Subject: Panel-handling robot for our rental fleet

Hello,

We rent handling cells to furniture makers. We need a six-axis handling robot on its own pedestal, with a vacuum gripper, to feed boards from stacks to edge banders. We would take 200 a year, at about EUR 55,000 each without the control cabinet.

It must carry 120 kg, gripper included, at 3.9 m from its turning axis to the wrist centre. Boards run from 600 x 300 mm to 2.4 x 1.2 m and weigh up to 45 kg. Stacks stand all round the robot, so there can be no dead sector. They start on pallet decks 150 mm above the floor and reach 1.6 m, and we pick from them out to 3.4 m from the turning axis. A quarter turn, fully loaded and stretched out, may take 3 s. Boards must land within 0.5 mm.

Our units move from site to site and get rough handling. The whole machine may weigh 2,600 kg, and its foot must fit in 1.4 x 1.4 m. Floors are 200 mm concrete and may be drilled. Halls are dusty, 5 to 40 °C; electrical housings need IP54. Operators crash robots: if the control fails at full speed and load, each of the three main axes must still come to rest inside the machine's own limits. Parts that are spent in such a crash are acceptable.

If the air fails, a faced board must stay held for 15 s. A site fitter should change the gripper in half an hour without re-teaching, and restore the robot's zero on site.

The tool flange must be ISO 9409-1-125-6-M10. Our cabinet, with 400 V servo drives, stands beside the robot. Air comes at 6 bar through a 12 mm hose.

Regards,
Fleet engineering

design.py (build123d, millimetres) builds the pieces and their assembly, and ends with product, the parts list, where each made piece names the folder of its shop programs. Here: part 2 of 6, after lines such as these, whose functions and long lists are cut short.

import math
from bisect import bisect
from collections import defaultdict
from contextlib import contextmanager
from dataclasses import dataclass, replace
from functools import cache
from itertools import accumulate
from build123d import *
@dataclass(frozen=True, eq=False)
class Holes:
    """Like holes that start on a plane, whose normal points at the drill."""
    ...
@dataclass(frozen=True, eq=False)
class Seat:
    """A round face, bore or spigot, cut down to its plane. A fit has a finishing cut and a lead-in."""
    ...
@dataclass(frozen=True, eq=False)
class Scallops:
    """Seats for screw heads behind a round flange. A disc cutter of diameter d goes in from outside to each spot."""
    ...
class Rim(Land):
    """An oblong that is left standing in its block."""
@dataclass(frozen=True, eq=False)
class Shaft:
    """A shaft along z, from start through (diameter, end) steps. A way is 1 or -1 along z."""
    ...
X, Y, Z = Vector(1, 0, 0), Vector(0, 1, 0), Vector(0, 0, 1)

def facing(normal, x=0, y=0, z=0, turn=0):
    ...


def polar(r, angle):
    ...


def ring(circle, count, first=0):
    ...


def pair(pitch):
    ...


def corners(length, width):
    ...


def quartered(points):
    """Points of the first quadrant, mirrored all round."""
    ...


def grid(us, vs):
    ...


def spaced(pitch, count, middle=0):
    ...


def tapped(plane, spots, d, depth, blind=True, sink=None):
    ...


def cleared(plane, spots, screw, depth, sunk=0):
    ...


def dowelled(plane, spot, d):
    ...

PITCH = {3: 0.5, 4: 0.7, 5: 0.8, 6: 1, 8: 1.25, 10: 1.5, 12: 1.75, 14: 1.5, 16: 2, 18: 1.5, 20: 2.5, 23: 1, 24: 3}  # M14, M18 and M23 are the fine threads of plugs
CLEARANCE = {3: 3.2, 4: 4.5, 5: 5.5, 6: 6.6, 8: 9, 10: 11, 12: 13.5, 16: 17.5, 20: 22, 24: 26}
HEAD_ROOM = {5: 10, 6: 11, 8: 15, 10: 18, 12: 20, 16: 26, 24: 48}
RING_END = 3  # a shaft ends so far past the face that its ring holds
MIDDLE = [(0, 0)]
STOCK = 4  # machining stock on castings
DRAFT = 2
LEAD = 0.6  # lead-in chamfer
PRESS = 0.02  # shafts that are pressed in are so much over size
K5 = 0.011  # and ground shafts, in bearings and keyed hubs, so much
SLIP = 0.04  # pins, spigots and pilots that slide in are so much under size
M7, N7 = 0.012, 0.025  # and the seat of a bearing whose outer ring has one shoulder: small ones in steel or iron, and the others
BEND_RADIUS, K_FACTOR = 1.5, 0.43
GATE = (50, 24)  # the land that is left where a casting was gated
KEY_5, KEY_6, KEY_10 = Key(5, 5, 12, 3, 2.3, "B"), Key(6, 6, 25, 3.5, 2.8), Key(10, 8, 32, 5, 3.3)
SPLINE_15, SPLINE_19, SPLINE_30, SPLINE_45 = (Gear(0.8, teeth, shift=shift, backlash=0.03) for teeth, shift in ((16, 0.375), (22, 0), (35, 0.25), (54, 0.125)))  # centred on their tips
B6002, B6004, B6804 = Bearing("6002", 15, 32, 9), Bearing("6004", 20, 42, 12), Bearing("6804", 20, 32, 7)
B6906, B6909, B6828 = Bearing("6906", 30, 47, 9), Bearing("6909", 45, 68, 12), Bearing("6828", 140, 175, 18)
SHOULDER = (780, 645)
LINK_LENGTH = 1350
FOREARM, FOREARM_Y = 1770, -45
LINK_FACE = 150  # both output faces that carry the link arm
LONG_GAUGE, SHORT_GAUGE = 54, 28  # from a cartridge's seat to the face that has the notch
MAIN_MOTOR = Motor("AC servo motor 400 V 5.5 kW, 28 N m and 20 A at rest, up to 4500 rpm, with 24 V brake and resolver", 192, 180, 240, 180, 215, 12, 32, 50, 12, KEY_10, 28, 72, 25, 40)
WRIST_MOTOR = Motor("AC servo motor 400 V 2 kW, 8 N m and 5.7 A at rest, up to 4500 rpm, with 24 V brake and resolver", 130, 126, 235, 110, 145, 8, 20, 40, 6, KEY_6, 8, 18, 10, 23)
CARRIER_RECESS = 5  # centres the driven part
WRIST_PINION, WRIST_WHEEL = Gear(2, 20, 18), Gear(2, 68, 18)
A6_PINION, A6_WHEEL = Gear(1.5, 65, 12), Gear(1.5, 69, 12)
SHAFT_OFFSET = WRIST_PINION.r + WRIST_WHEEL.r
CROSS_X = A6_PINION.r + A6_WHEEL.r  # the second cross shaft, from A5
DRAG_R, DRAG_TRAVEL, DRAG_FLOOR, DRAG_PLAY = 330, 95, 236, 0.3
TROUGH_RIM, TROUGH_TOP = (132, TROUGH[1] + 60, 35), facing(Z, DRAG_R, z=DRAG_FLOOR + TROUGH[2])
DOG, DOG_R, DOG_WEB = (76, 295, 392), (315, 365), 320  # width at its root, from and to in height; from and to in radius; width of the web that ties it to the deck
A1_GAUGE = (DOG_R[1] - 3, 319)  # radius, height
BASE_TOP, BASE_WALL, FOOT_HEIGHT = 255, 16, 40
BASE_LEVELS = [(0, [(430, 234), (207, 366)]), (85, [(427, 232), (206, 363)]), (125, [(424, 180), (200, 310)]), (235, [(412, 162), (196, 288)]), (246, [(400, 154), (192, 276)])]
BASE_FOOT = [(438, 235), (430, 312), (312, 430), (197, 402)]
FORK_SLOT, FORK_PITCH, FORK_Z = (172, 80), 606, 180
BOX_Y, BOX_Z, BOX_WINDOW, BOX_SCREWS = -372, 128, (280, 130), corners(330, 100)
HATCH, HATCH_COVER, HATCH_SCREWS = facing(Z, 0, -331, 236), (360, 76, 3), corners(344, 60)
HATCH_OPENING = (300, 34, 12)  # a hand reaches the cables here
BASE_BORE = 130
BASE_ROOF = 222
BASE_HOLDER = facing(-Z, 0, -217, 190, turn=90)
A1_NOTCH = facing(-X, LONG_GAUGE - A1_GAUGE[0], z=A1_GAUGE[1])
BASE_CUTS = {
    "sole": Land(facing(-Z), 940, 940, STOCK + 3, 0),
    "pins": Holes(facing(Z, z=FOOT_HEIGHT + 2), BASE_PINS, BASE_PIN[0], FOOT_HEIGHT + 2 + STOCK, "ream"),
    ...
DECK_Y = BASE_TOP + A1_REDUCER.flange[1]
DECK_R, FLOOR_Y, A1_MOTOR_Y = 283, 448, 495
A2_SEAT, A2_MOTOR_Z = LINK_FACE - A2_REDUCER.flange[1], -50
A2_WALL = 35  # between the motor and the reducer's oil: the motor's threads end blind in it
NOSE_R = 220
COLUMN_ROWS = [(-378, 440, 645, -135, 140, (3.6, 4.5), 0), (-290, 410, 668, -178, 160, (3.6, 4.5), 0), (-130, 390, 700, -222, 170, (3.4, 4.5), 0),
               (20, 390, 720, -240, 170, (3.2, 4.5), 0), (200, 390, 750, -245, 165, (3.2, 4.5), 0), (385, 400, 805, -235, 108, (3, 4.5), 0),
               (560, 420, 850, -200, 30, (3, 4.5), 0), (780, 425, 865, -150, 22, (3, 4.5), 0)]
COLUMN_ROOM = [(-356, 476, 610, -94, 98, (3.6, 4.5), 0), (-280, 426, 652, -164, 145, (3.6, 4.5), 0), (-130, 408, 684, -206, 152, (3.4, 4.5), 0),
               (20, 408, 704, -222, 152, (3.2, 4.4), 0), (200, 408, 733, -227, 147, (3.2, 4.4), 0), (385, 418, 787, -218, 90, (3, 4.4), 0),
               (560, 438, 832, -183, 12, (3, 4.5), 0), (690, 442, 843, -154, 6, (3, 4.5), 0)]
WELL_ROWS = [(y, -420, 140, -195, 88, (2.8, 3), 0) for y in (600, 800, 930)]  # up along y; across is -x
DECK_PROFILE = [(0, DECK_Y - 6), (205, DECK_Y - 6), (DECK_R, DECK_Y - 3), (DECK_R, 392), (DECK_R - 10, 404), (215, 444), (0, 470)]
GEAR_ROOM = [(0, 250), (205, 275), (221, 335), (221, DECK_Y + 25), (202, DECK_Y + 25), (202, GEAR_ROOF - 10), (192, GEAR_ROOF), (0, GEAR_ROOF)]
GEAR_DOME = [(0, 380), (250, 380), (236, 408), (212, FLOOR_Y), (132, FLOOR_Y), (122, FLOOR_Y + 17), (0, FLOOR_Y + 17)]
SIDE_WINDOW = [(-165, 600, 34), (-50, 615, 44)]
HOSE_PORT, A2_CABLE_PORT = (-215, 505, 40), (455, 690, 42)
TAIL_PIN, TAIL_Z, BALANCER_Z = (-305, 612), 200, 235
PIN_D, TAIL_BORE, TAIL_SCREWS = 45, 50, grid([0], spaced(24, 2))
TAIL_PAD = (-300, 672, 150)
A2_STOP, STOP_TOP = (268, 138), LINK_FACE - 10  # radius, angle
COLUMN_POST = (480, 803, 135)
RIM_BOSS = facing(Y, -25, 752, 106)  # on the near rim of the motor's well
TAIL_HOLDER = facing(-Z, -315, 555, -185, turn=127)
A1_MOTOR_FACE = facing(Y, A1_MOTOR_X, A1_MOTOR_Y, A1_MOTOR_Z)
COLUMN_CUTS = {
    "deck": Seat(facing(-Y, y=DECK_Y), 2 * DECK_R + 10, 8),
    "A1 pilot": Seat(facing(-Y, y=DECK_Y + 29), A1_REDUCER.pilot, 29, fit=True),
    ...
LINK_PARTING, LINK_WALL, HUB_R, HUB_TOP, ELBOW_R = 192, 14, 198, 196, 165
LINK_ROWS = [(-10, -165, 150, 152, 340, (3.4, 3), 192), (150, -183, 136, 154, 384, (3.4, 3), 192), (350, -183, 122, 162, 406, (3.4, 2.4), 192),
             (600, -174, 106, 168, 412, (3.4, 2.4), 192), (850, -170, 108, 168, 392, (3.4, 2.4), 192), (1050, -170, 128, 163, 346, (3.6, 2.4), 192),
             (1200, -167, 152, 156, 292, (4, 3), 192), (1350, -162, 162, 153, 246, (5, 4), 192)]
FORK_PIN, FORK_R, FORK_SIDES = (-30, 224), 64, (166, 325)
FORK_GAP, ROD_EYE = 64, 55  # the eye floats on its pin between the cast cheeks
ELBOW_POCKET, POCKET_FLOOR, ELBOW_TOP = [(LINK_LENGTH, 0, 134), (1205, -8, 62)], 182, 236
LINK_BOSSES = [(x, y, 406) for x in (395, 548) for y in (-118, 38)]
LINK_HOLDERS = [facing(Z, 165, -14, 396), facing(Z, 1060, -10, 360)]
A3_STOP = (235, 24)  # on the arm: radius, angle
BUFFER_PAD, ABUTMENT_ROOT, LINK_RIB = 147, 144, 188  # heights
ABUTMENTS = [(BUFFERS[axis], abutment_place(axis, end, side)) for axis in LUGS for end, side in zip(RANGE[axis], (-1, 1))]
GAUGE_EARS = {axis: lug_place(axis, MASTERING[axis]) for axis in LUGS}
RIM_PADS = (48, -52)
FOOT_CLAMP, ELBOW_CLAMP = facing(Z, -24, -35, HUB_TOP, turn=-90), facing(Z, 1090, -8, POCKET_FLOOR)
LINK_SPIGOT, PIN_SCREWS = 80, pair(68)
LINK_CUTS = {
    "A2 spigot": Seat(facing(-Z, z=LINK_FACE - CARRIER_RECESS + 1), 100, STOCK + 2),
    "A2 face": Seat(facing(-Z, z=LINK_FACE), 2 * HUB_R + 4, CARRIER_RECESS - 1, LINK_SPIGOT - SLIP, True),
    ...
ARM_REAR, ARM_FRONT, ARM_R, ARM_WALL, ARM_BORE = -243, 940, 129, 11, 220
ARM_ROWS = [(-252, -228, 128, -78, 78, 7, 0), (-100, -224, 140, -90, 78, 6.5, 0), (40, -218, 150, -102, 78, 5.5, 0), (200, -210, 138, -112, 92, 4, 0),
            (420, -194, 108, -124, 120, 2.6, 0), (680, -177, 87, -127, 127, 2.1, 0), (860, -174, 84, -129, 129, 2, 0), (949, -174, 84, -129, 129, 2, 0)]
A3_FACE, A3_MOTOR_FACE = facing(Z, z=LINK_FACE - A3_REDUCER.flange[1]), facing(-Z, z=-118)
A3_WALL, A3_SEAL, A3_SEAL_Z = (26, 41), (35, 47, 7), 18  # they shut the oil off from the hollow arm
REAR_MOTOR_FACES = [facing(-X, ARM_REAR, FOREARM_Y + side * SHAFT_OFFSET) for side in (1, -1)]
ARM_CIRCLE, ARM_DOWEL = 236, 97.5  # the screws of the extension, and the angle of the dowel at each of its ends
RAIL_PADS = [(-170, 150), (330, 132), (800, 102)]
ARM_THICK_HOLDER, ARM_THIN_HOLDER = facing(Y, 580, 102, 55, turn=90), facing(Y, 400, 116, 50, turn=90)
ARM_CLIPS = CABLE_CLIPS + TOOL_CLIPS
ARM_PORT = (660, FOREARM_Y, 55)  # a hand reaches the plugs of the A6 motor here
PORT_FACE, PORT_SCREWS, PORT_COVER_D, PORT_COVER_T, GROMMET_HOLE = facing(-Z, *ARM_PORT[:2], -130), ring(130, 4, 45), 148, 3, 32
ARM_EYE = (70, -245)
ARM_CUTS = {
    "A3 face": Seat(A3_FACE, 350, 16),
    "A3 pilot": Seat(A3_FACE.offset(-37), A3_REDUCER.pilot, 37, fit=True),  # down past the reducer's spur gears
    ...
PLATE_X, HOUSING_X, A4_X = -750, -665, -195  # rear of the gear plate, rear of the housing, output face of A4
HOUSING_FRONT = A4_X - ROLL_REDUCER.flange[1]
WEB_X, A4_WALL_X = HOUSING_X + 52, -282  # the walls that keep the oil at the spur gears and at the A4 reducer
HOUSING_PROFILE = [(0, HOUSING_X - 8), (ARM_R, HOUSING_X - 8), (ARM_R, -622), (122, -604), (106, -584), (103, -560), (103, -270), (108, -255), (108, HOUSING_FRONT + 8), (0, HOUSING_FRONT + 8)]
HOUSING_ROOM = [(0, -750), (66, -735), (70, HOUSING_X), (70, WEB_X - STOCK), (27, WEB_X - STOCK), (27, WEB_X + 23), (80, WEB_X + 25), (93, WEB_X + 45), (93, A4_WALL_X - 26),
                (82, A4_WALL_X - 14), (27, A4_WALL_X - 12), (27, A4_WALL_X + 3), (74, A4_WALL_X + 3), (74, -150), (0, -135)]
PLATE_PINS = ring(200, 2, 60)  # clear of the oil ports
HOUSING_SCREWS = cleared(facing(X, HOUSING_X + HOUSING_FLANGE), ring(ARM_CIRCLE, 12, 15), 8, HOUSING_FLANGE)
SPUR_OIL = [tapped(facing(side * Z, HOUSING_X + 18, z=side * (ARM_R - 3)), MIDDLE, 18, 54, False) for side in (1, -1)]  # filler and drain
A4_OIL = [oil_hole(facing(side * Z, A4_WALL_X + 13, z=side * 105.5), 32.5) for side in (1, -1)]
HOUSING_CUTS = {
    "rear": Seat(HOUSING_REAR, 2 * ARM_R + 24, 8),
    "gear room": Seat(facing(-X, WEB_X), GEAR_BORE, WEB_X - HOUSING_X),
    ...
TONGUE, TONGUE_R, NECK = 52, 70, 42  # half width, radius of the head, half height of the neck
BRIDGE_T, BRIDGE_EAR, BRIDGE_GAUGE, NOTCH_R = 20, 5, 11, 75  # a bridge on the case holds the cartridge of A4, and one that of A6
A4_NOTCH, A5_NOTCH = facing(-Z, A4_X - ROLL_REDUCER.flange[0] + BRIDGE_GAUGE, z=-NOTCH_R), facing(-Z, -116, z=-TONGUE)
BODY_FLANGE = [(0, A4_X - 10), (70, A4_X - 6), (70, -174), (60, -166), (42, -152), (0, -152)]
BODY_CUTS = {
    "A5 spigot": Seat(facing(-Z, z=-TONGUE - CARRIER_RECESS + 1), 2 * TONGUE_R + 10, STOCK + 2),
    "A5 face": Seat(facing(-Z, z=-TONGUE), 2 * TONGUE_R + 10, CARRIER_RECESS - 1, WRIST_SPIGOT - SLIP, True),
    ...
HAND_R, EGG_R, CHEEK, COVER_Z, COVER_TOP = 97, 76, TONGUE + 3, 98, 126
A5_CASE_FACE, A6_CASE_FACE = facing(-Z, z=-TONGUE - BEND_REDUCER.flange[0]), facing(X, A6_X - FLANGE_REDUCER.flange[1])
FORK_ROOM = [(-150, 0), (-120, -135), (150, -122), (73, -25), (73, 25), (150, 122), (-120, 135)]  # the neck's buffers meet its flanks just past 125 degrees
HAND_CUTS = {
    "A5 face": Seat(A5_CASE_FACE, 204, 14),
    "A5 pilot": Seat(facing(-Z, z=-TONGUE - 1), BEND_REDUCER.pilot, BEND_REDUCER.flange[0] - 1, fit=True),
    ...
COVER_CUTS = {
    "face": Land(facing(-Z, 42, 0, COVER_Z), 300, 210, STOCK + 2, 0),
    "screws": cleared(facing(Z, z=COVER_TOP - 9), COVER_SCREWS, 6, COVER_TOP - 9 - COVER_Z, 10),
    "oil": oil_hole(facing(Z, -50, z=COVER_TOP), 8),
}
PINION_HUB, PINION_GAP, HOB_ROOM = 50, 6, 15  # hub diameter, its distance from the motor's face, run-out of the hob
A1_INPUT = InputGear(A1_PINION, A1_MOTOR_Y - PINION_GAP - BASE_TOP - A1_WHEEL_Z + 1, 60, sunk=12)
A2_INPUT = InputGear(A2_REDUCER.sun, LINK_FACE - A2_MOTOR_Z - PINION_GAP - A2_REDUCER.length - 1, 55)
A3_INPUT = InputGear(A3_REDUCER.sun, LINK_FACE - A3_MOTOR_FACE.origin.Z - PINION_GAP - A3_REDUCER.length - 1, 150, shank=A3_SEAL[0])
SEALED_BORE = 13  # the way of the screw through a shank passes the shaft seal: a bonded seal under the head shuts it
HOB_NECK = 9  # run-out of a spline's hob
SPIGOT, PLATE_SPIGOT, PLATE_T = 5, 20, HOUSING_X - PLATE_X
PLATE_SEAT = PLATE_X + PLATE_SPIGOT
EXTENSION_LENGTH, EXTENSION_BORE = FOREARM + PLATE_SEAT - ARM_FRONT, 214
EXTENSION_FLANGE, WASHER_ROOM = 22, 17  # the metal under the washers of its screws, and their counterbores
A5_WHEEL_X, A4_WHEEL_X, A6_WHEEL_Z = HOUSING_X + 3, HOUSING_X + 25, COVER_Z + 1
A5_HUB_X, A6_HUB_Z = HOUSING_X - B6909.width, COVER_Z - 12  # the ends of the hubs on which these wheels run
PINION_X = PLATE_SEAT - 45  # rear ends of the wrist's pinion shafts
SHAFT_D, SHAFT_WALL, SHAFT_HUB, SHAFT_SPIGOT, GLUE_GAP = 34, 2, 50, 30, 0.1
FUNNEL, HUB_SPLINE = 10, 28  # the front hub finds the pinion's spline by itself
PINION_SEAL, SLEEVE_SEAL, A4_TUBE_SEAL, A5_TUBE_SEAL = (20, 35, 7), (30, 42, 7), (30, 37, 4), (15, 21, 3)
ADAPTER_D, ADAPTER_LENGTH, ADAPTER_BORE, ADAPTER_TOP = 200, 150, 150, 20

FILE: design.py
# Adapter and neck plate stay on the robot. The gripper hangs under them as a unit, on two locating pins and four screws at 80 N m (125 MPa under their washers).
NECK_SIDE, NECK_T, NECK_SCREWS = 250, 20, corners(176, 176)
NECK_TUBE, NECK_TOP = (240, 216, 8), -ADAPTER_LENGTH - NECK_T  # side, bore, corner
NECK_HOLE, NECK_PIN, NECK_PINS = 146, (10, 10), [(104, 62), (-104, -62)]  # the flange's screws are reached through the hole
WALL, MIDDLE_BOX, HOOD = 10, (160, 311), (120, 522)  # half sizes
GRIPPER_DECK, DECK_T, LID_Z, LID_T, GRIPPER_FLOOR, GRIPPER_FLOOR_T = -275, 15, -360, 5, -470, 8
SUCTION_T, FOAM_T = 12, 20
SUCTION_Z = GRIPPER_FLOOR - GRIPPER_FLOOR_T - SUCTION_T
GASKET_T, GASKET_WIDTH, GASKET_SEAT = 3, 10, 2  # squeezed by a third where the plates meet
CHAMBER_DEPTH, CELL_VALVE = 6, (8, 2.5)  # thread and bore of the valve that shuts a cell which the panel leaves open
SOLE, FOAM = (2 * MIDDLE_BOX[0], 1064), (290, 1064)
LID_VENTS = grid(spaced(100, 2), (365, 468))
ZONE, ZONE_Y, PORT_Y = (190, 480), 255, 60  # vacuum chambers, and the ports that draw on them
SUCTION_HOLES = [spot for y in (-ZONE_Y, ZONE_Y) for spot in grid(spaced(50, 4), spaced(54, 9, y))]
EJECTOR_SCREWS = pair(84)
BAR, BAR_X, BAR_Y = (24, 130, 18), 136, 465
BAR_SCREWS = corners(13, 94)
SIDE_SCREWS = Holes(facing(X, MIDDLE_BOX[0], z=GRIPPER_DECK - DECK_T / 2), grid(spaced(125, 5), [0]), 5.5, WALL)
BULKHEAD_SCREWS = Holes(facing(-Y, y=-MIDDLE_BOX[1], z=GRIPPER_DECK - DECK_T / 2), grid(spaced(100, 3), [0]), 5.5, WALL)
CORNER_SCREWS = Holes(facing(-Y, y=-MIDDLE_BOX[1]), grid(spaced(2 * MIDDLE_BOX[0] - WALL, 2), spaced(65, 3, -375)), 5.5, WALL)
HOOD_SCREWS = Holes(facing(Y, y=WALL - MIDDLE_BOX[1], z=-415), corners(2 * HOOD[0] - WALL, 60), 5.5, WALL)
END_SCREWS = replace(HOOD_SCREWS, plane=facing(-Y, y=-HOOD[1], z=-415))
HOOD_Y = -(MIDDLE_BOX[1] + HOOD[1] - WALL) / 2
LID_SCREWS = Holes(facing(Z, y=HOOD_Y, z=LID_Z + LID_T), corners(2 * HOOD[0] - WALL, 130), 5.5, LID_T)
SOLE_SPOTS = grid(spaced(2 * MIDDLE_BOX[0] - WALL, 2), spaced(160, 4)) + [(x, y + side * HOOD_Y) for side in (1, -1) for x, y in LID_SCREWS.spots]
VALVE_SEAT = facing(Z, 10, -138, -ADAPTER_LENGTH)
VALVE_FOOT, VALVE_SCREWS = facing(-Y, VALVE_SEAT.origin.X, -NECK_TUBE[0] / 2, -186), pair(78)
AIR_SEAT, AIR_SCREWS = facing(-X, -NECK_TUBE[0] / 2, z=-205), grid([0], spaced(38, 2))
HOOD_PORT = (-498, -378, 14)  # y, z, diameter
HOSE_SEAT, READER_SEAT = facing(Z, 0, 160, GRIPPER_DECK, turn=90), facing(-X, -MIDDLE_BOX[0], -255, -345, turn=180)
DECK_HOLE = (10, -160)
TANK, TANK_SEAT, TANK_SCREWS = (160, 250), facing(Z, 0, 200, GRIPPER_FLOOR), corners(120, 180)
SIDE_FIXINGS = tapped(facing(X, MIDDLE_BOX[0], z=-400), grid(spaced(86, 6), [0]), 5, WALL, False)  # for clips inside
BULKHEAD_FIXINGS = tapped(facing(-Y, y=-MIDDLE_BOX[1], z=-322), corners(26, 32), 5, WALL, False)


# ---------------------------------------------------------------- features

def turned(profile, plane=Plane.XY):
    """A solid of revolution about the plane's normal, from (radius, height) points."""
    outline = Face(Wire.make_polygon([(r, 0, z) for r, z in profile]))
    return plane * Solid.revolve(outline, 360, Axis.Z)


def rod(d, z0, z1, plane=Plane.XY, at=(0, 0)):
    return Solid.make_cylinder(d / 2, z1 - z0, Plane(plane.location * Pos(*at, z0)))


def collar(bore, d, z0, z1):
    return turned([(bore / 2, z0), (d / 2, z0), (d / 2, z1), (bore / 2, z1)])


def block(x0, x1, y0, y1, z0, z1):
    return Solid.make_box(x1 - x0, y1 - y0, z1 - z0, Plane((x0, y0, z0)))


def outline(points, corner=0):
    face = Face(Wire.make_polygon(points))
    return face.fillet_2d(corner, face.vertices()) if corner else face


def oblong(length, width, corner=0):
    return outline(corners(length, width), corner)


def hull(circles):
    """The outline of a belt round (x, y, radius) circles, which are listed anticlockwise."""
    if len(circles) == 1:
        return Face(Wire.make_circle(circles[0][2], Plane((*circles[0][:2], 0))))
    after = circles[1:] + circles[:1]
    ways = [math.atan2(b[1] - a[1], b[0] - a[0]) - math.acos((a[2] - b[2]) / math.dist(a[:2], b[:2])) for a, b in zip(circles, after)]
    touch = lambda c, way: (c[0] + c[2] * math.cos(way), c[1] + c[2] * math.sin(way))
    edges = []
    for k, (a, b) in enumerate(zip(circles, after)):
        middle = ways[k - 1] + (ways[k] - ways[k - 1]) % math.tau / 2
        edges += [Edge.make_three_point_arc(touch(a, ways[k - 1]), touch(a, middle), touch(a, ways[k])), Edge.make_line(touch(a, ways[k]), touch(b, ways[k]))]
    return Face(Wire(edges))


def slab(face, z0, z1, plane=Plane.XY):
    return plane * Solid.extrude(Pos(0, 0, z0) * face, (0, 0, z1 - z0))


def boss(face, z0, z1, edge=0, draft=DRAFT):
    """A drafted boss from z0, where it has its full size, to z1, where its edge is rounded."""
    face = face if face.normal_at().Z * (z1 - z0) > 0 else -face
    solid = Solid.extrude_taper(Pos(0, 0, z0) * face, (0, 0, z1 - z0), draft)
    top = solid.faces().sort_by(Axis.Z)[-1 if z1 > z0 else 0]
    return solid.fillet(edge, top.edges()) if edge else solid


def lug(face, z0, parting, z1, edge=0):
    """A boss that is drafted both ways from the parting."""
    return boss(face, parting, z0, edge).fuse(boss(face, parting, z1, edge))


def pad(plane, length, width):
    """The outline of a round-ended pad under a face that looks along z."""
    return hull([(*tuple(plane.from_local_coords(spot))[:2], width / 2) for spot in pair(length - width)])


def gabled(x0, x1, half_width):
    """All that lies between two end faces, with their stock and draft."""
    ends = [(x0 - 6, 0), (x0 + 3, -3 * half_width), (x1 - 3, -3 * half_width), (x1 + 6, 0), (x1 - 3, 3 * half_width), (x0 + 3, 3 * half_width)]
    return slab(outline(ends), -1000, 1000, Plane.XZ)


def gate_land(x, y, parting):
    """Where the metal came in; x is the land's face."""
    return lug(Pos(x - 10, y) * oblong(24, GATE[0], 3), parting - GATE[1] / 2, parting, parting + GATE[1] / 2)


def hole_profile(holes):
    r, depth = holes.d / 2, holes.depth
    mouth = [(holes.sink[0] / 2, 0), (holes.sink[0] / 2, holes.sink[1]), (0, holes.sink[1])] if holes.sink else [(0, 0)]
    if not holes.blind or holes.d > 25:
        return [(0, -depth), (r, -depth), (r, 0), *mouth]
    core, run_out = (r - PITCH[holes.d] / 2, 2 * PITCH[holes.d]) if holes.kind == "tap" else (r - 0.1, 1) if holes.kind == "ream" else (r, 0)
    step = [(core, -depth), (r, -depth)] if run_out else []
    return [(0, -depth - run_out - core * math.tan(math.radians(20))), (core, -depth - run_out), *step, (r, 0), *mouth]


def seat_profile(seat):
    r, island, depth, lead = seat.d / 2, seat.island / 2, seat.depth, LEAD * seat.fit
    if island:
        return [(island, 0), (r, 0), (r, depth), (island - lead, depth), *[(island, depth - lead)] * seat.fit]
    return [(0, 0), (r, 0), *[(r, depth - lead)] * seat.fit, (r + lead, depth), (0, depth)]


def cutters(cut):
    """The metal that a machined feature takes away."""
    if isinstance(cut, Holes):
        return [turned(hole_profile(cut), Plane(place)) for place in cut.places]
    if isinstance(cut, Scallops):
        return [rod(cut.d, 0, cut.depth, cut.plane, spot) for spot in cut.spots]
    if isinstance(cut, Seat):
        room = turned(seat_profile(cut))
        foot = room.edges().filter_by(GeomType.CIRCLE).group_by(Axis.Z)[0].sort_by(SortBy.RADIUS)[:1]
        return [cut.plane * (room.fillet(cut.root, foot) if cut.root else room)]
    face = oblong(cut.length, cut.width, cut.corner)
    return [slab(oblong(2 * cut.length, 2 * cut.width).cut(face).face() if isinstance(cut, Rim) else face, 0, cut.depth, cut.plane)]


def remove(*solids):
    add(solids, mode=Mode.SUBTRACT)


def machine(*cuts):
    """Cuts faces, seats and wide holes into the part that is being built, then all other holes."""
    for cut in cuts:
        if not isinstance(cut, Holes) or cut.d > 25:
            remove(*cutters(cut))
    if holes := [solid for cut in cuts if isinstance(cut, Holes) and cut.d <= 25 for solid in cutters(cut)]:
        remove(*holes)


def cross_section(x, y0, y1, z0, z1, n, mid, slope):
    """The outline across X at x: y0 to y1 wide at height mid, z0 to z1 high. n: 2 an ellipse, 6 nearly square (above, below). Both halves lean in by slope."""
    y, half, edges = (y0 + y1) / 2, (y1 - y0) / 2, []
    for high, power in zip((z1 - mid, z0 - mid), n):
        lean = min(slope * abs(high), 0.6 * half)
        turns = [k * math.pi / 400 for k in range(401)]
        rise = [abs(math.sin(t)) ** (2 / power) if 0 < k < 400 else 0 for k, t in enumerate(turns)]
        fine = [Vector(x, y + (half - lean * r) * math.copysign(abs(math.cos(t)) ** (2 / power), math.cos(t)), mid + high * r) for t, r in zip(turns, rise)]
        run = [0, *accumulate((b - a).length for a, b in zip(fine, fine[1:]))]
        spots = [(bisect(run, s := run[-1] * k / 12) - 1, s) for k in range(1, 12)]
        points = [fine[0], *(fine[i] + (fine[i + 1] - fine[i]) * ((s - run[i]) / (run[i + 1] - run[i])) for i, s in spots), fine[-1]]
        ways = [Vector(0, -lean, way * high).normalized() * (run[-1] / 12) for way in (1, -1)]
        edges.append(Edge.make_spline(points, ways, parameters=list(range(13)), scale=False))
    return Wire(edges)


def closing(row, depth, how):
    """Rows that close an end over depth: as a "dome", or "flat" with an edge of that radius."""
    x, y0, y1, z0, z1, n, mid = row
    y, out = (y0 + y1) / 2, []
    for f in (0.12, 0.2, 0.3, 0.4, 0.5, 0.6, 0.7, 0.8, 0.87, 0.93, 0.97, 0.99, 1):
        size, edge = (f, 0) if how == "dome" else (1, abs(depth) * (1 - f))
        out.append((x + depth * (1 - math.sqrt(1 - f * f)), y + (y0 - y) * size + edge, y + (y1 - y) * size - edge, mid + (z0 - mid) * size + edge, mid + (z1 - mid) * size - edge, n, mid))
    return out


def evened(rows, count):
    """Rows at even steps, on curves that pass through the given ones and never overshoot them."""
    flat = [(*r[:5], *(r[5] if isinstance(r[5], tuple) else (r[5], r[5])), r[6]) for r in rows]
    steps = [math.hypot(b[0] - a[0], max(abs(v - u) for u, v in zip(a[1:5], b[1:5]))) for a, b in zip(flat, flat[1:])]
    rates = [[(v - u) / h for u, v in zip(a, b)] for a, b, h in zip(flat, flat[1:], steps)]
    slopes = [rates[0], *([2 * p * q / (p + q) if p * q > 0 else 0 for p, q in zip(a, b)] for a, b in zip(rates, rates[1:])), rates[-1]]
    out = []
    for i in range(count):
        s, k = i * sum(steps) / (count - 1), 0
        while k < len(steps) - 1 and s > steps[k]:
            s, k = s - steps[k], k + 1
        t, h = s / steps[k], steps[k]
        r = [(1 + 2 * t) * (1 - t) ** 2 * a + t * (1 - t) ** 2 * h * p + t * t * (3 - 2 * t) * b + t * t * (t - 1) * h * q for a, b, p, q in zip(flat[k], flat[k + 1], slopes[k], slopes[k + 1])]
        out.append((*r[:5], (r[5], r[6]), r[7]))
    return out


def sculpted(rows, wall=0, start=None, end=None, count=20, draft=3, at=Plane.XY):
    """A smooth solid along X through rows (x, y0, y1, z0, z1, n, mid); with wall, the room inside it. start, end: (depth, how) closes that end."""
    rows = [(x, y0 + wall, y1 - wall, z0 + wall, z1 - wall, n, max(mid, z0 + 3 * wall)) for x, y0, y1, z0, z1, n, mid in rows]
    rows = (closing(rows[0], *start) if start else rows[:1]) + rows[1:-1] + (closing(rows[-1], -end[0], end[1])[::-1] if end else rows[-1:])
    return Solid.make_loft([at * cross_section(*row, math.tan(math.radians(draft))) for row in evened(rows, count)])


def pierced(face, *patterns):
    """The face with round holes; each pattern is a diameter and its spots."""
    return face.cut(*[hull([(x, y, d / 2)]) for d, spots in patterns for x, y in spots]).face()


def bend_edge(flange):
    return Pos(*flange.a) * Rot(0, 0, math.degrees(math.atan2(flange.b[1] - flange.a[1], flange.b[0] - flange.a[0])) - 90)


def bend_axis(flange, thickness):
    return thickness * (1 + BEND_RADIUS if flange.angle > 0 else -BEND_RADIUS)


def past_bend(flange, thickness):
    """Where a flange's face lies, from the face that carries it."""
    lift = bend_axis(flange, thickness)
    return bend_edge(flange) * Pos(0, 0, lift) * Rot(0, -flange.angle, 0) * Pos(0, 0, -lift)


def folded(sheet):
    """The flats and bends of a sheet, as solids."""
    def solids(panel, place):
        yield place * slab(panel.face, 0, t)
        for flange in panel.flanges:
            length = math.dist(flange.a, flange.b)
            axis = Axis((0, 0, bend_axis(flange, t)), (0, -math.copysign(1, flange.angle), 0))
            yield place * bend_edge(flange) * Solid.revolve(outline([(0, 0, 0), (0, length, 0), (0, length, t), (0, 0, t)]), abs(flange.angle), axis)
            yield from solids(flange, place * past_bend(flange, t))
    t = sheet.thickness
    return list(solids(sheet, sheet.plane.location))


def flat_pattern(sheet):
    """The blank of a sheet, its bends from the outermost inward, and a point of the face that stays flat."""
    def unfold(panel, place):
        faces.append(place * panel.face)
        for flange in panel.flanges:
            edge, length = place * bend_edge(flange), math.dist(flange.a, flange.b)
            allowance = math.radians(abs(flange.angle)) * (BEND_RADIUS + K_FACTOR) * sheet.thickness
            faces.append(edge * Pos(allowance / 2, length / 2) * oblong(allowance, length))
            unfold(flange, edge * Pos(allowance, 0))
            ends = [[round(c, 3) for c in (edge * Pos(allowance / 2, y)).position][:2] for y in (0, length)]
            bends.append({"from": ends[0], "to": ends[1], "angle": flange.angle, "radius": BEND_RADIUS * sheet.thickness, "k": K_FACTOR, "die": 8 * sheet.thickness})
    faces, bends = [], []
    unfold(sheet, Location())
    blank = Part() + [slab(face, 0, sheet.thickness) for face in faces]
    points, triangles = sheet.face.tessellate(1)
    a, b, c = max(([points[k] for k in triangle] for triangle in triangles), key=lambda p: (p[1] - p[0]).cross(p[2] - p[0]).length)
    return blank.faces().sort_by(Axis.Z)[0], bends, [round(v, 1) for v in (a + b + c) / 3][:2]


# ---------------------------------------------------------------- castings: each has its skin as cast, its cores and its cuts
# The screws that carry forearm and wrist go more than two diameters deep into aluminium, and their heads bear on steel or on wrought alloy.

def cast_and_cut(skin, cores, *cuts):
    with BuildPart() as casting:
        add(skin)
        for core in cores:
            remove(core)
        machine(*cuts)
    return casting.part


def base_shell(levels, inset=0):
    return Solid.make_loft([Pos(0, 0, z) * outline(quartered([(x0 - inset, y0 - inset / 2), (x1 - inset / 4, y1 - inset)]), 45 - inset).outer_wire()
                            for z, ((x0, y0), (x1, y1)) in levels], ruled=True)


@cache
def base_skin():
    with BuildPart() as skin:
        add(base_shell(BASE_LEVELS))
        add(boss(outline(quartered(BASE_FOOT), 30), -STOCK, FOOT_HEIGHT + 2, 4))
        remove(boss(Pos(0, BOX_Y - 56) * oblong(410, 100, 12), 60, -10))
        add(boss(hull([(0, 0, 203)]), BASE_ROOF + 10, BASE_TOP + CARRIER_RECESS + 2))
        add(boss(Pos(0, BOX_Y + 52) * oblong(384, 122, 12), -STOCK, HATCH.origin.Z, 5, 1.3))
        add(boss(Pos(430, 0) * oblong(24, GATE[0], 3), -STOCK, GATE[1]))
        add(boss(Pos(DRAG_R, 0) * oblong(*[size + 4 for size in TROUGH_RIM]), BASE_ROOF, TROUGH_TOP.origin.Z + STOCK))
        add(boss(Pos(A1_NOTCH.origin.X + 8, 0) * oblong(32, 44, 8), BASE_ROOF + 18, A1_GAUGE[1] + 6))
    return skin.part


@cache
def base_cores():
    """One core makes the hollow, the fork slots, the cable window, the hatch and the undersides of the trough's ends, and leaves the junction box's face without draft."""
    with BuildPart() as core:
        add([slab(Pos(x, FORK_Z) * oblong(*FORK_SLOT, 22), -500, 500, Plane.XZ) for x, _ in pair(FORK_PITCH)])
        add(slab(Pos(0, BOX_Z) * oblong(*BOX_WINDOW, 25), 200, 500, Plane.XZ))
        add(block(-200, 200, BOX_Y - 20, BOX_Y, -10, BASE_TOP))
        add(slab(Pos(0, 4) * oblong(*HATCH_OPENING), -30, 10, HATCH))
        add(base_skin(), mode=Mode.INTERSECT)
        add((boss(Pos(DRAG_R, 0) * oblong(*[size + 18 for size in TROUGH_RIM]), 70, BASE_ROOF) - base_skin()).solids())
        (_, sole), (_, shelf), (_, waist), (_, eaves), _ = BASE_LEVELS
        add(base_shell([(-50, shelf), (-STOCK, sole), (74, shelf), (114, waist), (BASE_ROOF, eaves)], BASE_WALL))
        add(slab(Pos(0, BOX_Z - 4) * oblong(344, 188, 20), 200, -BOX_Y - 26, Plane.XZ))
        remove(boss(pad(BASE_HOLDER, 88, 42), BASE_ROOF + 2, BASE_HOLDER.origin.Z))
        add(boss(hull([(0, 0, BASE_BORE / 2 - STOCK)]), BASE_ROOF - 5, BASE_TOP + 50))
    return [core.part]


@cache
def make_base_frame():
    return cast_and_cut(base_skin(), base_cores(), *BASE_CUTS.values())


UPRIGHT = facing(Y)


def column_dog():
    return boss(Pos(0, (DOG[1] + DOG[2]) / 2) * oblong(DOG[0], DOG[2] - DOG[1], 8), -200, -DOG_R[1])


def dog_web():
    plan = outline([(-DOG_WEB / 2, 200), (DOG_WEB / 2, 200), (20, DOG_R[1]), (-20, DOG_R[1])])
    return boss(Pos(0, (DECK_Y + DOG[2]) / 2) * oblong(2 * DOG_WEB, DOG[2] - DECK_Y - 2), -200, 4 - DOG_R[1]) & slab(plan, 0, DOG[2], UPRIGHT)


@cache
def column_skin():
    stop = Pos(*SHOULDER) * Rot(0, 0, A2_STOP[1]) * Pos(A2_STOP[0], 0) * oblong(70, 76, 12)
    nose = [(0, -146), (NOSE_R - 7, -146), (NOSE_R + 1, 0), (NOSE_R, 16), (NOSE_R - 14, 30), (NOSE_R - 16, A2_SEAT + STOCK), (0, A2_SEAT + STOCK)]
    with BuildPart() as skin:
        add(turned(nose, facing(Z, *SHOULDER)))
        split(bisect_by=Plane((*SHOULDER, -112), z_dir=(0.16, 0, 1)))
        add(sculpted(COLUMN_ROWS, start=(45, "dome"), count=32))
        add(gabled(COLUMN_ROWS[0][0] + 8, 2 * SHOULDER[0], 100), mode=Mode.INTERSECT)
        add(turned(DECK_PROFILE, UPRIGHT))
        add(lug(outline([(150, DECK_Y + 8), (325, DECK_Y + 8), (325, 425), (150, 440)], 12), -215, 0, 215, 8))
        add(boss(hull([(*TAIL_PIN, 62)]), 0, TAIL_Z + STOCK))
        add(lug(Pos(TAIL_PAD[0], TAIL_PAD[1] - 20) * oblong(54, 52, 8), -100, 0, 100, 3))
        add(boss(pad(TAIL_HOLDER, 110, 60), 0, TAIL_HOLDER.origin.Z - STOCK))
        add(lug(stop, -30, 0, STOP_TOP + 2, 6))
        add(boss(hull([(*COLUMN_POST[:2], 24)]), 0, COLUMN_POST[2] + STOCK))
        add(boss(Pos(RIM_BOSS.origin.X, RIM_BOSS.origin.Y) * outline([(-62, -90), (62, -90), (22, 5), (-22, 5)], 10), 40, RIM_BOSS.origin.Z + 24, 6))
        add(column_dog() - rod(2 * DOG_R[0], 0, DECK_Y + 2, UPRIGHT))
        add(dog_web())
        add(gate_land(SHOULDER[0] + NOSE_R + 2, SHOULDER[1], 0))
    return skin.part


@cache
def column_cores():
    with BuildPart() as hollow:
        add(sculpted(COLUMN_ROOM, count=16))
        remove(rod(2 * NOSE_R + 6, -250, 100, at=SHOULDER))
        add(sculpted(WELL_ROWS, end=(90, "dome"), at=facing(Z, turn=90)))
        remove(turned(GEAR_DOME, UPRIGHT))
        remove(turned([(0, -110), (130, -110), (122, STOCK), (0, STOCK)], A1_MOTOR_FACE))
        remove(boss(hull([(*TAIL_PIN, 56)]), TAIL_Z, TAIL_Z - 80, 8))
        add([boss(hull(window), 90, 235, draft=1.5) for window in (SIDE_WINDOW, [HOSE_PORT])])
        add(boss(hull([A2_CABLE_PORT]), -150, -280, draft=1.5))
        add(rod(142, 420, FLOOR_Y + 40, UPRIGHT))
        add(turned([(0, -108), (45, -108), (45, -84), (92, -84), (98, -78), (98, -32), (90, -24), (60, -24), (60, 30), (0, 30)], A1_MOTOR_FACE))
        add(turned(GEAR_ROOM, UPRIGHT))
        add(column_dog() - column_skin())
    with BuildPart() as shoulder:
        floor, back = A2_MOTOR_Z - STOCK, A2_MOTOR_Z + A2_WALL
        add(turned([(0, -250), (210, -250), (210, -166), (199, -150), (202, floor - 5), (197, floor), (80, floor), (74, floor + 18), (45, floor + 18), (45, back), (160, back), (168, back + 8), (168, 35), (165, 39), (163, 120), (0, 120)], facing(Z, *SHOULDER)))
    with BuildPart() as skirt:
        add(lug(outline([(150, DECK_Y - 30), (309, DECK_Y - 30), (309, 388), (150, 388)], 8), -198, 0, 198))
        remove(rod(2 * DECK_R + 2, 200, 500, UPRIGHT))
        add(column_skin(), mode=Mode.INTERSECT)
    return [hollow.part, shoulder.part, skirt.part, boss(hull([(*TAIL_PIN, PIN_D / 2 - 3)]), TAIL_Z - TAIL_BORE + STOCK, TAIL_Z + 50, draft=1)]


@cache
def make_rotating_column():
    return cast_and_cut(column_skin(), column_cores(), *COLUMN_CUTS.values())


@cache
def link_fork():
    return lug(hull([(*FORK_PIN, FORK_R + 2), (35, 40, 30), (260, 85, 20)]), FORK_SIDES[0], LINK_PARTING, FORK_SIDES[1], 14)


@cache
def link_skin():
    size, place = ABUTMENTS[1]
    ear = hull([(0, 0, 130), (*tuple((place * Pos(0, size.abutment / 2)).position)[:2], 56)])
    with BuildPart() as skin:
        add(sculpted(LINK_ROWS))
        split(bisect_by=Plane((0, 0, LINK_PARTING), z_dir=(1, 0, -0.1)))
        add(lug(hull([(0, 0, HUB_R)]), LINK_FACE - STOCK, LINK_PARTING, HUB_TOP))
        add(lug(ear, LINK_FACE + 2, LINK_PARTING, HUB_TOP - 1))
        add(boss(hull([(LINK_LENGTH, 0, ELBOW_R)]), LINK_PARTING, LINK_FACE - STOCK).fuse(boss(hull([(LINK_LENGTH, 0, ELBOW_R)]), LINK_PARTING, ELBOW_TOP, 16)))
        add(link_fork())
        add([boss(hull([(x, 0, 46)]), LINK_FACE, LINK_FACE - CARRIER_RECESS - 2) for x in (0, LINK_LENGTH)])
        for size, place in ABUTMENTS:
            add(place * boss(Pos(0, size.abutment / 2) * oblong(size.width + 8, size.abutment + 12, 4), LINK_PARTING - 6, STOP_TOP - size.height))
        for size, place in ABUTMENTS[2:]:
            add(place * boss(Pos(0, size.abutment - 42) * oblong(size.width + 30, 100, 12), LINK_PARTING - 8, BUFFER_PAD))
        add([lug(place * hull([(0, 0, 20), (-75, 0, 34)]), LINK_FACE + 4, LINK_PARTING, STOP_TOP + LONG_GAUGE + 3) for place in GAUGE_EARS.values()])
        add([boss(pad(face, 134, 50), face.origin.Z - 35, face.origin.Z + STOCK) for face in LINK_HOLDERS])
        add([boss(hull([(x, y, 22)]), z - 40, z + STOCK, draft=6) for x, y, z in LINK_BOSSES])
        add([lug(Pos(LINK_LENGTH, 0) * Rot(0, 0, a) * Pos(ELBOW_R - 4, 0) * oblong(44, 104, 9), LINK_FACE + 6, LINK_PARTING, LINK_PARTING + 8, 3) for a in RIM_PADS])
        add(gate_land(LINK_LENGTH + ELBOW_R + 2, 0, LINK_PARTING))
    return skin.part


@cache
def link_cores():
    with BuildPart() as hollow:
        add(sculpted([(24, *LINK_ROWS[0][1:]), *LINK_ROWS[1:-1]], LINK_WALL))
        remove(rod(2 * HUB_R - 60, LINK_FACE, HUB_TOP - 2), slab(oblong(96, 50, 12), -20, 0, ELBOW_CLAMP))
        remove(slab(Pos(ABUTMENTS[0][1].position.X, 0) * oblong(96, 2 * HUB_R), LINK_FACE, LINK_RIB))  # a rib from wall to wall carries the abutment
        add(lug(hull([(58, 192, 24), (52, 90, 24), (200, 92, 18)]), HUB_TOP + 2, BALANCER_Z, FORK_SIDES[1] - 18, 8))
        add(boss(hull(ELBOW_POCKET), POCKET_FLOOR, 350, draft=1.5))
        add(boss(Pos(-45, -30) * oblong(190, 190, 25), HUB_TOP, 320, 20))
    with BuildPart() as slot:
        add(slab(hull([(*FORK_PIN, FORK_R + 8), (-40, 0, 66)]), BALANCER_Z - FORK_GAP / 2, BALANCER_Z + FORK_GAP / 2))
        add(link_skin(), mode=Mode.INTERSECT)
        add(lug(hull([(*FORK_PIN, PIN_D / 2 - 3)]), FORK_SIDES[0] - 20, LINK_PARTING, FORK_SIDES[1] + 20))
        remove(hollow.part)
    return [hollow.part, slot.part]

@cache
def make_link_arm():
    return cast_and_cut(link_skin(), link_cores(), *LINK_CUTS.values())


FOREARM_AXIS = facing(X, y=FOREARM_Y)


@cache
def arm_skin():
    stop = Rot(0, 0, A3_STOP[1]) * Pos(A3_STOP[0], 0) * oblong(60, 66, 12)
    with BuildPart() as skin:
        add(sculpted(ARM_ROWS, draft=2))
        add(gabled(ARM_REAR, ARM_FRONT, ARM_R), mode=Mode.INTERSECT)
        add(turned([(0, -STOCK + A3_MOTOR_FACE.origin.Z), (132, -STOCK + A3_MOTOR_FACE.origin.Z), (140, -85), (168, -45), (172, 0), (168, A3_FACE.origin.Z + STOCK), (0, A3_FACE.origin.Z + STOCK)]))
        add(boss(stop, 0, STOP_TOP + 2, 6))
        add(lug(hull([(*ARM_EYE, 24), (ARM_EYE[0] + 30, -200, 12), (ARM_EYE[0] - 60, -205, 12)]), -20, 0, 20, 5))
        add([lug(Pos(x, y - 12) * oblong(36, 48, 4), -16, 0, 16) for x, y in RAIL_PADS])
        for face in (ARM_THICK_HOLDER, ARM_THIN_HOLDER):
            add(lug(Pos(face.origin.X, face.origin.Y - 40) * oblong(46, 110, 6), -12, 0, face.origin.Z + 44))
        add([boss(pad(face, 92, 42), -50, face.origin.Z - STOCK) for face in ARM_CLIPS])
        add(boss(hull([(*ARM_PORT[:2], PORT_COVER_D / 2 + 3)]), -60, PORT_FACE.origin.Z - STOCK))
    return skin.part


@cache
def arm_cores():
    with BuildPart() as hollow:
        add(sculpted([(ARM_REAR + 28, *ARM_ROWS[0][1:]), *ARM_ROWS[1:-1], (ARM_FRONT - 40, *ARM_ROWS[-1][1:])], ARM_WALL, draft=2))
        remove(turned([(0, A3_SEAL_Z), (29, A3_SEAL_Z), (34, A3_WALL[0]), (156, A3_WALL[0]), (166, 36), (166, 130), (0, 130)]))
        remove(turned([(0, -130), (134, -130), (126, -82), (0, -82)]))
        remove(*[rod(36, -34, 0, facing(Y, *spot)) for spot in RAIL_PADS])
        remove(*[slab(oblong(86, 28, 13), -26, 0, face) for face in ARM_CLIPS])
        add(turned([(0, ARM_FRONT - 50), (ARM_BORE / 2 - STOCK, ARM_FRONT - 50), (ARM_BORE / 2 - STOCK, ARM_FRONT + 110), (0, ARM_FRONT + 130)], FOREARM_AXIS))
        add([turned([(0, -40), (51, -40), (51, 70), (0, 80)], face) for face in REAR_MOTOR_FACES])
        add([boss(hull([port]), -75, -180, draft=1.5) for port in (ARM_PORT, (0, 0, 60))])
    with BuildPart() as oil_room:
        add(turned([(0, A3_WALL[1]), (131, A3_WALL[1]), (135, A3_WALL[1] + 4), (132, 135), (0, 135)]))
    tops = [*RAIL_PADS, *[tuple(face.origin)[:2] for face in (ARM_THICK_HOLDER, ARM_THIN_HOLDER)]]
    flats = [(arm_skin() & block(x - 24, x + 24, y, y + 20, -20, 110)).solids()[0] for x, y in tops]  # leave the pads without draft
    return [hollow.part, oil_room.part, *flats]


@cache
def make_arm():
    return cast_and_cut(arm_skin(), arm_cores(), *ARM_CUTS.values())


ALONG = facing(X)


@cache
def housing_skin():
    with BuildPart() as skin:
        add(turned(HOUSING_PROFILE, ALONG))
        fillet(edges().filter_by(GeomType.CIRCLE).filter_by_position(Axis.X, HOUSING_X + 10, HOUSING_FRONT - 10), 20)
        add(gabled(HOUSING_X, HOUSING_FRONT, ARM_R), mode=Mode.INTERSECT)
    return skin.part


def housing_cores():
    return [turned(HOUSING_ROOM, ALONG)]


@cache
def make_wrist_housing():
    return cast_and_cut(housing_skin(), housing_cores(), *HOUSING_CUTS.values(), *SPUR_OIL, *A4_OIL)


@cache
def wrist_body_skin():
    with BuildPart() as skin:
        add(lug(hull([(0, 0, TONGUE_R)]), -TONGUE - CARRIER_RECESS - 2, 0, TONGUE + 3))
        add(lug(Pos(-95, 0) * oblong(180, 2 * NECK, 20), -TONGUE + 2, 0, TONGUE - 2, 16))
        add(turned(BODY_FLANGE, ALONG))
        add(boss(Pos(A4_NOTCH.origin.X + 4, 0) * oblong(17, 24, 3), -60, -NOTCH_R - 3))
        add(boss(hull([(A5_NOTCH.origin.X, 0, 10)]), -40, -TONGUE - 3))
    return skin.part


@cache
def wrist_body_cores():
    with BuildPart() as core:
        add(turned([(0, -95), (38, -95), (40, -50), (40, 29), (26, 29), (26, 50), (24, 85), (0, 85)]))
        add(turned([(0, A4_X - 50), (18, A4_X - 44), (18, TONGUE_R + 34), (0, TONGUE_R + 40)], ALONG))
    return [core.part]


@cache
def make_wrist_body():
    return cast_and_cut(wrist_body_skin(), wrist_body_cores(), *BODY_CUTS.values())


@cache
def swing_skin():
    front = A6_CASE_FACE.origin.X
    with BuildPart() as skin:
        add(lug(hull([(0, 0, HAND_R + 3), (CROSS_X, 0, EGG_R + 3)]), -COVER_Z, 0, COVER_Z + STOCK, 3))
        add(turned([(0, 85), (70, 85), (HAND_R - 4, 118), (HAND_R, 134), (HAND_R, front + 3), (0, front + 6)], ALONG))
        add(boss(hull([(A5_NOTCH.origin.X, 0, 20), (-60, 0, 36)]), 0, A5_NOTCH.origin.Z - SHORT_GAUGE - 3))
    return skin.part


@cache
def swing_cores():
    floor = A6_CASE_FACE.origin.X - 34
    with BuildPart() as fork:
        add(lug(outline(FORK_ROOM, 12), -CHEEK, 0, CHEEK, 3))
        add(boss(hull([(0, 0, 70)]), 2 - CHEEK, -125))
        add(boss(hull([(0, 0, 19)]), CHEEK - 2, 135))
    with BuildPart() as gear_room:
        add(turned([(0, 88), (20, 88), (20, floor), (74, floor), (74, 220), (0, 235)], ALONG))
        add(slab(hull([(0, -5, 17), (-14, -46, 22), (14, -46, 22)]), 96, floor + 1, ALONG))
        add(boss(hull([(CROSS_X, 0, 19)]), 5, 135, draft=1))
    return [fork.part, gear_room.part]


@cache
def make_swing_housing():
    return cast_and_cut(swing_skin(), swing_cores(), *HAND_CUTS.values())


@cache
def cover_skin():
    return boss(hull([(0, 0, HAND_R - 2), (CROSS_X, 0, EGG_R - 1)]), COVER_Z - 3, COVER_TOP, 9)


def cover_cores():
    return [lug(hull([(0, 0, 62), (CROSS_X, 0, A6_WHEEL.tip + 3)]), COVER_Z - 25, COVER_Z - 3, COVER_TOP - 8, 3)]


@cache
def make_gear_cover():
    return cast_and_cut(cover_skin(), cover_cores(), *COVER_CUTS.values())


# ---------------------------------------------------------------- turned pieces and gears: each has a (radius, height) profile

def stepped(bore, *steps, start=0):
    """The profile of (diameter, end) steps with lead-ins at both ends, round a plain bore."""
    points, z = [], start
    for d, end in steps:
        points, z = points + [(d / 2, z), (d / 2, end)], end
    (r0, z0), (r1, z1) = points[0], points[-1]
    inside = [(bore / 2 + LEAD, z1), (bore / 2, z1 - LEAD), (bore / 2, z0 + LEAD), (bore / 2 + LEAD, z0)] if bore else [(0, z1), (0, z0)]
    return [(r0 - LEAD, z0), (r0, z0 + LEAD), *points[1:-1], (r1, z1 - LEAD), (r1 - LEAD, z1), *inside]


def recessed(profile, d, depth):
    """The profile with a recess in its upper end, or with a negative depth in its lower end."""
    end, r = (max if depth > 0 else min)(z for _, z in profile), d / 2
    k = profile.index(min(p for p in profile if p[1] == end))
    inner = min(p[0] for p in profile)
    recess = [(r + LEAD, end), (r, end - math.copysign(LEAD, depth)), (r, end - depth), (inner, end - depth)]
    return profile[:k] + recess + profile[k + 1 + bool(inner):] if depth > 0 else profile[:k - bool(inner)] + recess[::-1]


def half_section(profile):
    return Plane.XZ * outline(profile)


def half_tooth(gear, r):
    """The angle from the middle of a tooth to its flank, at a radius."""
    base = gear.r * math.cos(math.radians(20))
    involute = lambda r: math.tan(math.acos(min(base / r, 1))) - math.acos(min(base / r, 1))
    thickness = gear.module * (math.pi / 2 + 2 * gear.shift * math.tan(math.radians(20))) - gear.backlash
    return math.degrees(thickness / (2 * gear.r) + involute(gear.r) - involute(r))


def toothed(gear, tip):
    """The outline of involute teeth, the first on +x."""
    root, low, half = gear.root, max(gear.r * math.cos(math.radians(20)), gear.root), lambda r: half_tooth(gear, r)
    edges, pitch = [], 360 / gear.teeth
    for a in (k * pitch for k in range(gear.teeth)):
        for side in (-1, 1):
            edges.append(Edge.make_three_point_arc(*[polar(r, a + side * half(r)) for r in (low, (2 * low + tip) / 3, tip)]))
            if low > root:
                edges.append(Edge.make_line(polar(root, a + side * half(low)), polar(low, a + side * half(low))))
        edges.append(Edge.make_three_point_arc(polar(tip, a - half(tip)), polar(tip, a), polar(tip, a + half(tip))))
        edges.append(Edge.make_three_point_arc(polar(root, a + half(low)), polar(root, a + pitch / 2), polar(root, a + pitch - half(low))))
    return Face(Wire(edges))


def hob(gear, start=0):
    """Cuts the gaps between the teeth into the blank that is being built."""
    gaps = Face(hull([(0, 0, gear.tip + 2)]).outer_wire(), [toothed(gear, gear.tip + 0.1).outer_wire()])
    extrude(Pos(0, 0, start) * gaps, gear.width, Z, mode=Mode.SUBTRACT)


def spline_way(spline):
    return toothed(replace(spline, backlash=0), spline.tip)


def broach(spline, z0, z1):
    remove(slab(spline_way(spline), z0, z1))


def meshing(driver, angle, gear, toward):
    """The angle of a gear that lies toward that bearing from a driver at angle."""
    return toward + 180 - (180 - driver.teeth * (toward - angle)) / gear.teeth


def key_outline(key):
    return hull([(x, 0, key.width / 2) for x, _ in pair(key.seat - key.width)])


def key_floor(d, key, z):
    return facing(X, d / 2 - key.in_shaft, z=z, turn=90)


def key_seat(d, key, z):
    remove(slab(key_outline(key), 0, key.height + 2, key_floor(d, key, z)))


def keyway(bore, key, z0, z1, corner=0):
    reach = bore / 2 + key.in_hub
    remove(slab(Pos(reach / 2, 0) * oblong(reach, key.width, corner), z0, z1))


def lathe_piece(profile, *cuts):
    with BuildPart() as piece:
        revolve(half_section(profile), Axis.Z)
        machine(*cuts)
    return piece.part


def plain_tube(d, bore, length):
    with BuildPart() as tube:
        with BuildSketch():
            Circle(d / 2)
            Circle(bore / 2, mode=Mode.SUBTRACT)
        extrude(amount=length)
    return tube.part


def keyed_shaft(profile, keys, *cuts):
    with BuildPart() as shaft:
        revolve(half_section(profile), Axis.Z)
        for seat in keys:
            key_seat(*seat)
        machine(*cuts)
    return shaft.part


def keyed_gear(profile, gear, bore, key, start, end, *cuts):
    with BuildPart() as wheel:
        revolve(half_section(profile), Axis.Z)
        hob(gear)
        keyway(bore, key, start, end)
        machine(*cuts)
    return wheel.part


TUBE_COLLAR = BASE_TOP + CARRIER_RECESS - 1 - BASE_ROOF
CABLE_TUBE = stepped(BASE_BORE - 10, (BASE_BORE + 4 * PRESS, TUBE_COLLAR), (BASE_BORE + 6, TUBE_COLLAR + 5), (BASE_BORE, FLOOR_Y + 16.5 - BASE_ROOF))


def make_cable_tube():
    return lathe_piece(CABLE_TUBE)


PINION_BORE, PINION_KEYWAY = MAIN_MOTOR.shaft_length - PINION_GAP, 38
SEAL_CONE = (2, 5)  # it leads a seal's lip onto a shank: rise, length


def pinion_profile(pinion):
    """Teeth, a neck for the hob where the hub is larger, a shank if it is long, and the hub."""
    gear, length, neck_end = pinion.gear, pinion.length, pinion.gear.width + HOB_ROOM
    root = math.floor(2 * gear.root)
    neck = [(root, neck_end)] * (root < PINION_HUB) + [(pinion.shank, length - PINION_BORE - 7)] * bool(pinion.shank)
    profile = recessed(stepped(0, (2 * gear.tip, gear.width), *neck, (PINION_HUB, length)), MAIN_MOTOR.shaft, PINION_BORE)
    if pinion.shank:
        k = profile.index((pinion.shank / 2, neck_end))
        profile[k:k + 1] = [(pinion.shank / 2 - SEAL_CONE[0], neck_end), (pinion.shank / 2, neck_end + SEAL_CONE[1])]
    return recessed(profile, HEAD_ROOM[MAIN_MOTOR.centre_thread], -pinion.sunk) if pinion.sunk else profile


def keyway_relief(pinion):
    """The slotting tool runs out into this cross hole."""
    return Holes(facing(X, PINION_HUB / 2, z=pinion.length - PINION_KEYWAY), MIDDLE, KEY_10.width + 1, 11)


def draw_screw(pinion):
    holes = cleared(facing(-Z, z=pinion.sunk), MIDDLE, MAIN_MOTOR.centre_thread, pinion.length - PINION_BORE - pinion.sunk)
    return replace(holes, d=SEALED_BORE) if pinion.shank else holes


def input_gear(pinion):
    return keyed_gear(pinion_profile(pinion), pinion.gear, MAIN_MOTOR.shaft, KEY_10, pinion.length - PINION_KEYWAY, pinion.length, draw_screw(pinion), keyway_relief(pinion))


def make_a1_pinion():
    return input_gear(A1_INPUT)


def make_a2_pinion():
    return input_gear(A2_INPUT)


def make_a3_pinion():
    return input_gear(A3_INPUT)


EYE_SIDE = 23
TAIL_PIN_END = BALANCER_Z + EYE_SIDE + 0.2 - TAIL_Z
TAIL_PIN_PROFILE = stepped(0, (PIN_D - SLIP, TAIL_PIN_END), (80, TAIL_PIN_END + 8), start=-TAIL_BORE)
TAIL_PIN_HOLES = cleared(facing(Z, z=TAIL_PIN_END + 8), TAIL_SCREWS, 8, TAIL_PIN_END + 8 + TAIL_BORE)
FORK_PIN_PROFILE, FORK_PIN_HOLES = stepped(0, (PIN_D - SLIP, 0), (90, 8), start=-140), cleared(facing(Z, z=8), PIN_SCREWS, 8, 8)


def make_tail_pin():
    return lathe_piece(TAIL_PIN_PROFILE, TAIL_PIN_HOLES)


def make_fork_pin():
    return lathe_piece(FORK_PIN_PROFILE, FORK_PIN_HOLES)


EXTENSION_PROFILE = stepped(EXTENSION_BORE, (ARM_BORE - SLIP, 0), (2 * ARM_R, EXTENSION_LENGTH), start=-SPIGOT)
EXTENSION_CUTS = {
    "arm": Holes(facing(Z, z=EXTENSION_FLANGE), ring(ARM_CIRCLE, 12), CLEARANCE[8], EXTENSION_FLANGE, sink=(WASHER_ROOM, EXTENSION_LENGTH - EXTENSION_FLANGE)),
    "wrist": tapped(facing(Z, z=EXTENSION_LENGTH), HOUSING_SCREWS.spots, 8, 23),
    "rear dowel": dowelled(facing(-Z), polar(ARM_CIRCLE / 2, -ARM_DOWEL), 8),
    "front dowel": dowelled(facing(Z, z=EXTENSION_LENGTH), polar(ARM_CIRCLE / 2, ARM_DOWEL), 8),
}


def make_arm_extension():
    return lathe_piece(EXTENSION_PROFILE, *EXTENSION_CUTS.values())


# The middle bearing floats in its seat: the one in the wrist body locates the A5 tube.
PLATE_PROFILE = recessed(recessed(stepped(56, (EXTENSION_BORE - SLIP, PLATE_SPIGOT), (2 * ARM_R, PLATE_T)), B6909.d, B6909.width + 0.5), WRIST_MOTOR.pilot, -5)
PLATE_RELIEF = (37, 1.5)  # only the outer rings of the rear bearings meet the plate
PLATE_CUTS = [
    *[Seat(facing(Z, x, z=PLATE_T - B6004.width), B6004.d - N7, B6004.width, fit=True) for x, _ in pair(2 * SHAFT_OFFSET)],
    *[Seat(facing(Z, x, z=PLATE_T - B6004.width - PINION_SEAL[2] - 1), PINION_SEAL[1], PINION_SEAL[2] + 1, fit=True) for x, _ in pair(2 * SHAFT_OFFSET)],
    *[Seat(facing(-Z, x, z=PLATE_SPIGOT + B6004.width), B6004.d - N7, PLATE_SPIGOT + B6004.width, fit=True) for x, _ in pair(2 * SHAFT_OFFSET)],
    *[Seat(facing(-Z, x, z=PLATE_SPIGOT + B6004.width + PLATE_RELIEF[1]), *PLATE_RELIEF) for x, _ in pair(2 * SHAFT_OFFSET)],
    Holes(facing(Z, z=PLATE_T), pair(2 * SHAFT_OFFSET), 25, PLATE_T - PLATE_SPIGOT - B6004.width),
    cleared(facing(Z, z=PLATE_T), HOUSING_SCREWS.spots, 8, PLATE_T - PLATE_SPIGOT),
    Holes(facing(Z, z=PLATE_T), PLATE_PINS, 8, 12, "ream", True),
    dowelled(facing(-Z, z=PLATE_SPIGOT), polar(ARM_CIRCLE / 2, -ARM_DOWEL), 8),
    tapped(facing(-Z), ring(WRIST_MOTOR.circle, 4, 45), 8, 19),
]


def make_gear_plate():
    return lathe_piece(PLATE_PROFILE, *PLATE_CUTS)


HUB_STEPS = [(SHAFT_D, SHAFT_HUB), (SHAFT_D - 2 * SHAFT_WALL - GLUE_GAP, SHAFT_HUB + SHAFT_SPIGOT)]
MOTOR_HUB_PROFILE = stepped(WRIST_MOTOR.shaft, *HUB_STEPS)
SPLINE_HUB_PROFILE = recessed(stepped(SPLINE_19.bore, *HUB_STEPS), 22, SHAFT_HUB + SHAFT_SPIGOT - FUNNEL - HUB_SPLINE)[:-2] + [(SPLINE_19.bore / 2, FUNNEL), (SHAFT_D / 2 - 2, 0)]
HUB_SCREW = tapped(facing(Y, y=SHAFT_D / 2, z=15), MIDDLE, 6, 8, False)


def make_motor_hub():
    with BuildPart() as hub:
        revolve(half_section(MOTOR_HUB_PROFILE), Axis.Z)
        keyway(WRIST_MOTOR.shaft, KEY_6, 0, SHAFT_HUB + SHAFT_SPIGOT)
        machine(HUB_SCREW)
    return hub.part


def make_spline_hub():
    with BuildPart() as hub:
        revolve(half_section(SPLINE_HUB_PROFILE), Axis.Z)
        broach(SPLINE_19, 0, FUNNEL + HUB_SPLINE)
    return hub.part


def spur_wheel(gear, spline, start, *steps, plain=0):
    """Profile, teeth, spline and ends of a wheel whose teeth begin at z = 0. plain: so far in, the bore has no spline and rides on the shaft."""
    profile = stepped(spline.bore, *steps, start=start)
    return recessed(profile, 2 * spline.tip, -plain) if plain else profile, gear, spline, start + plain, steps[-1][1]


WHEELS = {"A4 wheel": spur_wheel(WRIST_WHEEL, SPLINE_45, 0, (2 * WRIST_WHEEL.tip, WRIST_WHEEL.width), (52, WEB_X - A4_WHEEL_X)),
          "A5 wheel": spur_wheel(WRIST_WHEEL, SPLINE_30, A5_HUB_X - A5_WHEEL_X, (B6909.bore + K5, HOUSING_X - A5_WHEEL_X), (50, 0), (2 * WRIST_WHEEL.tip, WRIST_WHEEL.width)),
          **{name: spur_wheel(gear, SPLINE_15, A6_HUB_Z - A6_WHEEL_Z, (B6804.bore + K5, COVER_Z - A6_WHEEL_Z), (23, 0), (2 * gear.tip, gear.width), plain=HOB_NECK + 5)
             for name, gear in (("A6 pinion", A6_PINION), ("A6 wheel", A6_WHEEL))}}


def splined_gear(profile, gear, spline, start, end):
    with BuildPart() as wheel:
        revolve(half_section(profile), Axis.Z)
        hob(gear)
        broach(spline, start, end)
    return wheel.part


def make_a4_wheel():
    return splined_gear(*WHEELS["A4 wheel"])


def make_a5_wheel():
    return splined_gear(*WHEELS["A5 wheel"])


def make_a6_pinion():
    return splined_gear(*WHEELS["A6 pinion"])


def make_a6_wheel():
    return splined_gear(*WHEELS["A6 wheel"])


def pinion_shaft(wheel_x):
    steps = [(2 * SPLINE_19.tip - SLIP, PLATE_SEAT - RING_END), (B6004.bore + K5, HOUSING_X), (25, wheel_x), (2 * WRIST_PINION.tip, wheel_x + WRIST_PINION.width)]
    return Shaft(PINION_X, steps, [(SPLINE_19, PLATE_SEAT - RING_END, -1)], [(20, PLATE_SEAT, -1)], gears=[(WRIST_PINION, wheel_x)])
